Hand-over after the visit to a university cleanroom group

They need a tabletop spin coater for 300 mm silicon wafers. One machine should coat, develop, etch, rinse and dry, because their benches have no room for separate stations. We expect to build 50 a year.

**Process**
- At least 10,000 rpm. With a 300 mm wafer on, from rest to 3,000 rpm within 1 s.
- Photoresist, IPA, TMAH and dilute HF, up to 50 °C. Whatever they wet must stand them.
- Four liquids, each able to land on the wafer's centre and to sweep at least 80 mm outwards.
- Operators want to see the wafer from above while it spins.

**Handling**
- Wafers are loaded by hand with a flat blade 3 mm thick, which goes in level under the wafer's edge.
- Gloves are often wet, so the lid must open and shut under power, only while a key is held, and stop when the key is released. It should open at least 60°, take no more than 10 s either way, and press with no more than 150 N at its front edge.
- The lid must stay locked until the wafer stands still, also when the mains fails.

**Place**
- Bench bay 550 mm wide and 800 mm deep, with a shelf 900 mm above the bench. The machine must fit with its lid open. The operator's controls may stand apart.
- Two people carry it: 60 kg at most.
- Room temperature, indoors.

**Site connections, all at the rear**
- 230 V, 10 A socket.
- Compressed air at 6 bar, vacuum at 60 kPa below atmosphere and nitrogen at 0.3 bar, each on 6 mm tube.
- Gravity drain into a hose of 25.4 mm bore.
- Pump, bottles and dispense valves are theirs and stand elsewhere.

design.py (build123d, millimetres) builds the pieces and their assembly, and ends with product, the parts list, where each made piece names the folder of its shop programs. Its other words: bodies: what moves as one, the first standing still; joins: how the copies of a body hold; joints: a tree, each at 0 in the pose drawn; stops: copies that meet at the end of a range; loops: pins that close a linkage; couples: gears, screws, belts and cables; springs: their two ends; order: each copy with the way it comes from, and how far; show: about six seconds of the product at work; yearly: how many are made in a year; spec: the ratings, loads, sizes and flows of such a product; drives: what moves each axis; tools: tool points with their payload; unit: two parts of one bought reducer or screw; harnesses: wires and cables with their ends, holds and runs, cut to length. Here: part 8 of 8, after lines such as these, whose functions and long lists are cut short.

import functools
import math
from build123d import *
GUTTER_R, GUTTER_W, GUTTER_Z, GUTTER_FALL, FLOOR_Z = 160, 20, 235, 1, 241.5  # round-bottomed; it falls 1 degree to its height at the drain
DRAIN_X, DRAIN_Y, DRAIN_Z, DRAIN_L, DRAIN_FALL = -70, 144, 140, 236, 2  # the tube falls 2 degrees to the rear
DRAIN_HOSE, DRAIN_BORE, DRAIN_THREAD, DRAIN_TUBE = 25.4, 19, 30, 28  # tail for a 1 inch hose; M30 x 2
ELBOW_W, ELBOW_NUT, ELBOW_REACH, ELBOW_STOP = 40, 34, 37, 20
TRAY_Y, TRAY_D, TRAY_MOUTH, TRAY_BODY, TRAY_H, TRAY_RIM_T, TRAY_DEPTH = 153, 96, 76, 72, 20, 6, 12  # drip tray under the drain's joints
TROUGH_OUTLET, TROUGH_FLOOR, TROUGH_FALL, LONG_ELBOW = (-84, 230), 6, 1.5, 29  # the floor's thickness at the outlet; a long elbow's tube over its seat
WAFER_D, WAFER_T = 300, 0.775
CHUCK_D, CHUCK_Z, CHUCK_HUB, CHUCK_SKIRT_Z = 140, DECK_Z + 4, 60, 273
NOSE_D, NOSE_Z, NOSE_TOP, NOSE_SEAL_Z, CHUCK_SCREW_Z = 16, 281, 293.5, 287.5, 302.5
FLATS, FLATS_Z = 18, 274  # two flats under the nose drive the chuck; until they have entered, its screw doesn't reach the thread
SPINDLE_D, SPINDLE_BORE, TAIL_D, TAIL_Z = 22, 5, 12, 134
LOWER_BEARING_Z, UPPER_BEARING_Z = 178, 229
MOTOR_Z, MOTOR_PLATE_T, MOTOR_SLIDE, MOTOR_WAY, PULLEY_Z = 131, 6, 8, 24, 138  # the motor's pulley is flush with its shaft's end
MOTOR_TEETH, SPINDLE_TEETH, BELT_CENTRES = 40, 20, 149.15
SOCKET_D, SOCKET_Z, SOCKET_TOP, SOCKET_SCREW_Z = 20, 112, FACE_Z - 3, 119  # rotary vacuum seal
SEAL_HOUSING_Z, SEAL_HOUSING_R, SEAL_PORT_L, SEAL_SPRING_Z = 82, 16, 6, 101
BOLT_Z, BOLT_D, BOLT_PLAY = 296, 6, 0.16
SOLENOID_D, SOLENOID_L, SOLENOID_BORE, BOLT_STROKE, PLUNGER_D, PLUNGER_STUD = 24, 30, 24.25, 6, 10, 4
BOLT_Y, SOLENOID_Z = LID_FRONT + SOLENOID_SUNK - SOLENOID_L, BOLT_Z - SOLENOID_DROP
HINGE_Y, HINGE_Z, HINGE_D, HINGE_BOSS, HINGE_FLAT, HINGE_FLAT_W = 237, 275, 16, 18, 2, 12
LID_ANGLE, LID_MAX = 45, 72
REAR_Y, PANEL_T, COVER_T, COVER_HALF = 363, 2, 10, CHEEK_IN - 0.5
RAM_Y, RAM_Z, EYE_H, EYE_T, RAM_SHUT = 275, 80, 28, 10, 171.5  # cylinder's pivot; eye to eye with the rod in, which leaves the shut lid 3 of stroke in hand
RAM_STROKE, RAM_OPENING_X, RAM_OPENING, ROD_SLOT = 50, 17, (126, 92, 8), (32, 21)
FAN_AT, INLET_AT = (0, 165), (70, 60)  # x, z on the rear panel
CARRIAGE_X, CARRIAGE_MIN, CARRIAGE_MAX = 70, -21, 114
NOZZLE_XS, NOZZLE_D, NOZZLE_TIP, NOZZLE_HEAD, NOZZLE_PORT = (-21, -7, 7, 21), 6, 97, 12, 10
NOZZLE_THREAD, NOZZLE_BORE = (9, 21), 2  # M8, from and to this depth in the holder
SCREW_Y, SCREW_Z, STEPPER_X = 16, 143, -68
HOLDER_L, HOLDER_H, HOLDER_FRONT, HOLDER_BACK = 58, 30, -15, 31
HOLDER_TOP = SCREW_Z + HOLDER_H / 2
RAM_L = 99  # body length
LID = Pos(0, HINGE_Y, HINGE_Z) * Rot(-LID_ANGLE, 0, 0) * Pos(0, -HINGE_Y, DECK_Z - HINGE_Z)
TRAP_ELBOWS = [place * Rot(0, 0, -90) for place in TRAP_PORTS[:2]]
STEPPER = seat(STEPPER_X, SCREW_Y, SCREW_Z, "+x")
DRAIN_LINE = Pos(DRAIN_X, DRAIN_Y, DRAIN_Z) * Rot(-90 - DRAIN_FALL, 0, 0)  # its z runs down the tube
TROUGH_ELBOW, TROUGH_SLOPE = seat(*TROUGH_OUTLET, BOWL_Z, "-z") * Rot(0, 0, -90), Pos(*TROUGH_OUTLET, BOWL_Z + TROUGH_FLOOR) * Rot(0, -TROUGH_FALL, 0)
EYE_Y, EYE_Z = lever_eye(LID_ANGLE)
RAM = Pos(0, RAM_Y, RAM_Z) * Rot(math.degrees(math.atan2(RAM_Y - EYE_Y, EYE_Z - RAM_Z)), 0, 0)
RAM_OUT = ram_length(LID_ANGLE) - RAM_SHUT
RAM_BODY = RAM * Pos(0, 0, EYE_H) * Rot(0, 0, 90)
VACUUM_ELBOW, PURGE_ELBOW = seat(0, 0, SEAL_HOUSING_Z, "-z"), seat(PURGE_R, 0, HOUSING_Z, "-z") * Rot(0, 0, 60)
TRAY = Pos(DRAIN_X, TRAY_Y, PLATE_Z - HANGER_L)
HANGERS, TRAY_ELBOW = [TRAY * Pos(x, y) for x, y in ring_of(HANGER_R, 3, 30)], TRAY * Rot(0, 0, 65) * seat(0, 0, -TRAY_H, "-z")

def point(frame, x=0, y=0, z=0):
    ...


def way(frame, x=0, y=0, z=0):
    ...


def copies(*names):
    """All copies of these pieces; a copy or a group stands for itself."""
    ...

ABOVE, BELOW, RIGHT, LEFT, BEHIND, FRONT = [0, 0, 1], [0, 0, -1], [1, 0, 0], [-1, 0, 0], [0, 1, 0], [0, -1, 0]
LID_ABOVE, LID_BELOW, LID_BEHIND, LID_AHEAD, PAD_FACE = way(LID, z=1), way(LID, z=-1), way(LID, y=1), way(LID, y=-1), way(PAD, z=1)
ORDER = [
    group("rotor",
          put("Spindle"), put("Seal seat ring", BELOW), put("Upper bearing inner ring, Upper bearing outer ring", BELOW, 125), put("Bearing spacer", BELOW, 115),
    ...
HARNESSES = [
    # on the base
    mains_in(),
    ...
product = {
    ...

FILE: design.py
    "joints": [
        {"name": "spin", "type": "hinge", "on": "frame", "moves": "spindle", "at": [0, 0, UPPER_BEARING_Z], "axis": ABOVE},
        {"name": "motor", "type": "hinge", "on": "frame", "moves": "motor", "at": [-BELT_CENTRES, 0, MOTOR_Z], "axis": ABOVE},
        {"name": "lid", "type": "hinge", "on": "frame", "moves": "lid", "at": [0, HINGE_Y, HINGE_Z], "axis": LEFT, "range": [-LID_ANGLE, LID_MAX - LID_ANGLE]},
        {"name": "cylinder swing", "type": "hinge", "on": "frame", "moves": "cylinder", "at": [0, RAM_Y, RAM_Z], "axis": RIGHT, "range": [-3, 3]},
        {"name": "cylinder stroke", "type": "slide", "on": "cylinder", "moves": "rod", "at": point(RAM_BODY, z=RAM_L), "axis": way(RAM, z=1), "range": [-RAM_OUT, RAM_STROKE - RAM_OUT]},
        {"name": "dispenser", "type": "slide", "on": "lid", "moves": "carriage", "at": point(LID, CARRIAGE_X, HOLDER_BACK, SCREW_Z), "axis": RIGHT,
         "range": [CARRIAGE_MIN - CARRIAGE_X, CARRIAGE_MAX - CARRIAGE_X]},
        {"name": "lead screw", "type": "hinge", "on": "lid", "moves": "lead screw", "at": point(LID * STEPPER), "axis": RIGHT},
        {"name": "lock", "type": "slide", "on": "frame", "moves": "bolt", "at": [0, BOLT_Y, BOLT_Z], "axis": FRONT, "range": [0, BOLT_STROKE]},
        {"name": "fan", "type": "hinge", "on": "frame", "moves": "fan", "at": [FAN_AT[0], REAR_Y, FAN_AT[1]], "axis": FRONT},
    ],
    "stops": [{"joint": "lid", "at": -LID_ANGLE, "between": ["Lid-1", "Bowl-1"]}],
    "loops": [{"between": ["rod", "lid"], "at": [0, EYE_Y, EYE_Z], "axis": RIGHT}],
    "springs": [{"copy": "Seal spring-1", "from": ["frame", [0, 0, SEAL_SPRING_Z]], "to": ["frame", [0, 0, SOCKET_Z]]}],
    "couples": [
        {"follows": "motor", "drive": "spin", "between": ["Motor pulley-1", "Spindle pulley-1"], "belt": "Timing belt-1"},
        {"follows": "lead screw", "drive": "dispenser", "ratio": -45, "between": ["Lead screw-1", "Lead nut-1"], "unit": True},  # a lead of 8 in four starts; the thread is listed by its pitch of 2
    ],
    "drives": [
        {"joint": "spin", "by": ["Servo motor-1", "Servo motor shaft-1"], "rated": 1.13, "peak": 3.4, "speed": 72000, "brake": False},  # 2.39 N m geared up 2:1, less the belt's loss; half as much at full speed
        {"joint": "lid", "by": ["Lid cylinder-1", "Piston rod-1"], "rated": 55, "peak": 55, "speed": 15, "brake": False},  # 1750 N at 6 bar on the shortest arm, 31.6; the mean speed; check valves hold it
        {"joint": "dispenser", "by": ["Stepper-1", "Lead screw-1"], "rated": 90, "peak": 90, "speed": 80, "brake": False},
        {"joint": "lock", "by": ["Lock solenoid-1", "Lock plunger-1"], "rated": 4.5, "peak": 20, "speed": 100, "brake": False},  # the pull, less the spring
        {"joint": "fan", "by": ["Fan frame-1", "Fan rotor-1"], "rated": 0.004, "peak": 0.008, "speed": 18000, "brake": False},
    ],
    "tools": [{"on": "Chuck-1", "at": [0, 0, CHUCK_Z], "payload_kg": 0.5}, {"on": "Nozzle-1", "at": point(LID, CARRIAGE_X + NOZZLE_XS[0], 0, NOZZLE_TIP), "payload_kg": 0.02}],
    "harnesses": HARNESSES,
    "order": ORDER,
    "show": [
        {"move": {"lid": -LID_ANGLE}, "seconds": 1.5}, {"move": {"lock": BOLT_STROKE, "dispenser": -CARRIAGE_X - NOZZLE_XS[1]}, "seconds": 0.8},
        {"move": {"spin": 2160, "dispenser": CARRIAGE_MAX - CARRIAGE_X, "fan": 1440}, "seconds": 2, "steady": True},
        {"move": {"lock": 0}, "seconds": 0.3}, {"move": {"lid": LID_MAX - LID_ANGLE, "dispenser": CARRIAGE_MIN - CARRIAGE_X}, "seconds": 2},
    ],
    "spec": {
        "grams": 50000,
        "wafer": WAFER_D, "rpm": 12000, "volts": 230, "watts": 1000, "bar": 6, "range_c": [15, 60],
        "mates": [["Chuck-1", "wafer chuck 300", [0, 0, CHUCK_Z], ABOVE], ["Wafer-1", "wafer 300"]],  # a spin chuck is well under the wafer's size, so that no liquid reaches its vacuum
        "loads": [{"joint": "lid", "newton_metres": 58}, {"on": "Catch-1", "newtons": 120, "way": LID_BELOW}],  # the cylinder at 6 bar, and against the lock
        "flows": [
            {"of": "water", "bar": 0, "in": [DRAIN_X, DRAIN_Y, GUTTER_Z - 2], "out": point(DRAIN_LINE, z=ELBOW_STOP + DRAIN_L - 2), "bore": DRAIN_BORE - 1},
            {"of": "water", "bar": 0, "in": point(TRAY, z=-TRAY_DEPTH - 1), "out": point(TRAY_ELBOW, 5, 0, 13), "bore": 3},  # leak-off
            {"of": "water", "bar": 0, "in": point(TROUGH_ELBOW, z=1 - TROUGH_FLOOR), "out": point(TROUGH_ELBOW, 5, 0, LONG_ELBOW), "bore": 3},  # drips from the lid
            {"of": "air", "bar": 0.85, "in": [0, 0, CHUCK_SCREW_Z], "out": point(VACUUM_ELBOW, 5, 0, 13), "bore": 2},  # vacuum
            {"of": "air", "bar": 0.85, "in": point(TRAP_ELBOWS[0], 5, 0, LONG_ELBOW), "out": point(TRAP_ELBOWS[1], 5, 0, LONG_ELBOW), "bore": 2},  # on through the trap
            {"of": "nitrogen", "bar": 0.3, "in": point(PURGE_ELBOW, 5, 0, 10), "out": [SPINDLE_D / 2 + 3, 0, FLATS_Z - 1.5]},  # to the chuck's labyrinth
            {"of": "water", "bar": 2, "in": point(LID, CARRIAGE_X + NOZZLE_XS[0], 0, HOLDER_TOP), "out": point(LID, CARRIAGE_X + NOZZLE_XS[0], 0, NOZZLE_TIP + 1), "bore": NOZZLE_BORE - 0.2},
        ],
        "wetted": copies("Bowl", "Lid liner", "Splash collar", "Chuck", "Window", "Nozzle", "Drain spigot", "Drain elbow", "Drain tube",
                         "Lid seal", "Liner O-ring", "Window O-ring", "Collar O-ring", "Drain O-ring", "Elbow seal"),
        "meets": ["photoresist", "IPA", "TMAH", "dilute HF"],
    },
}
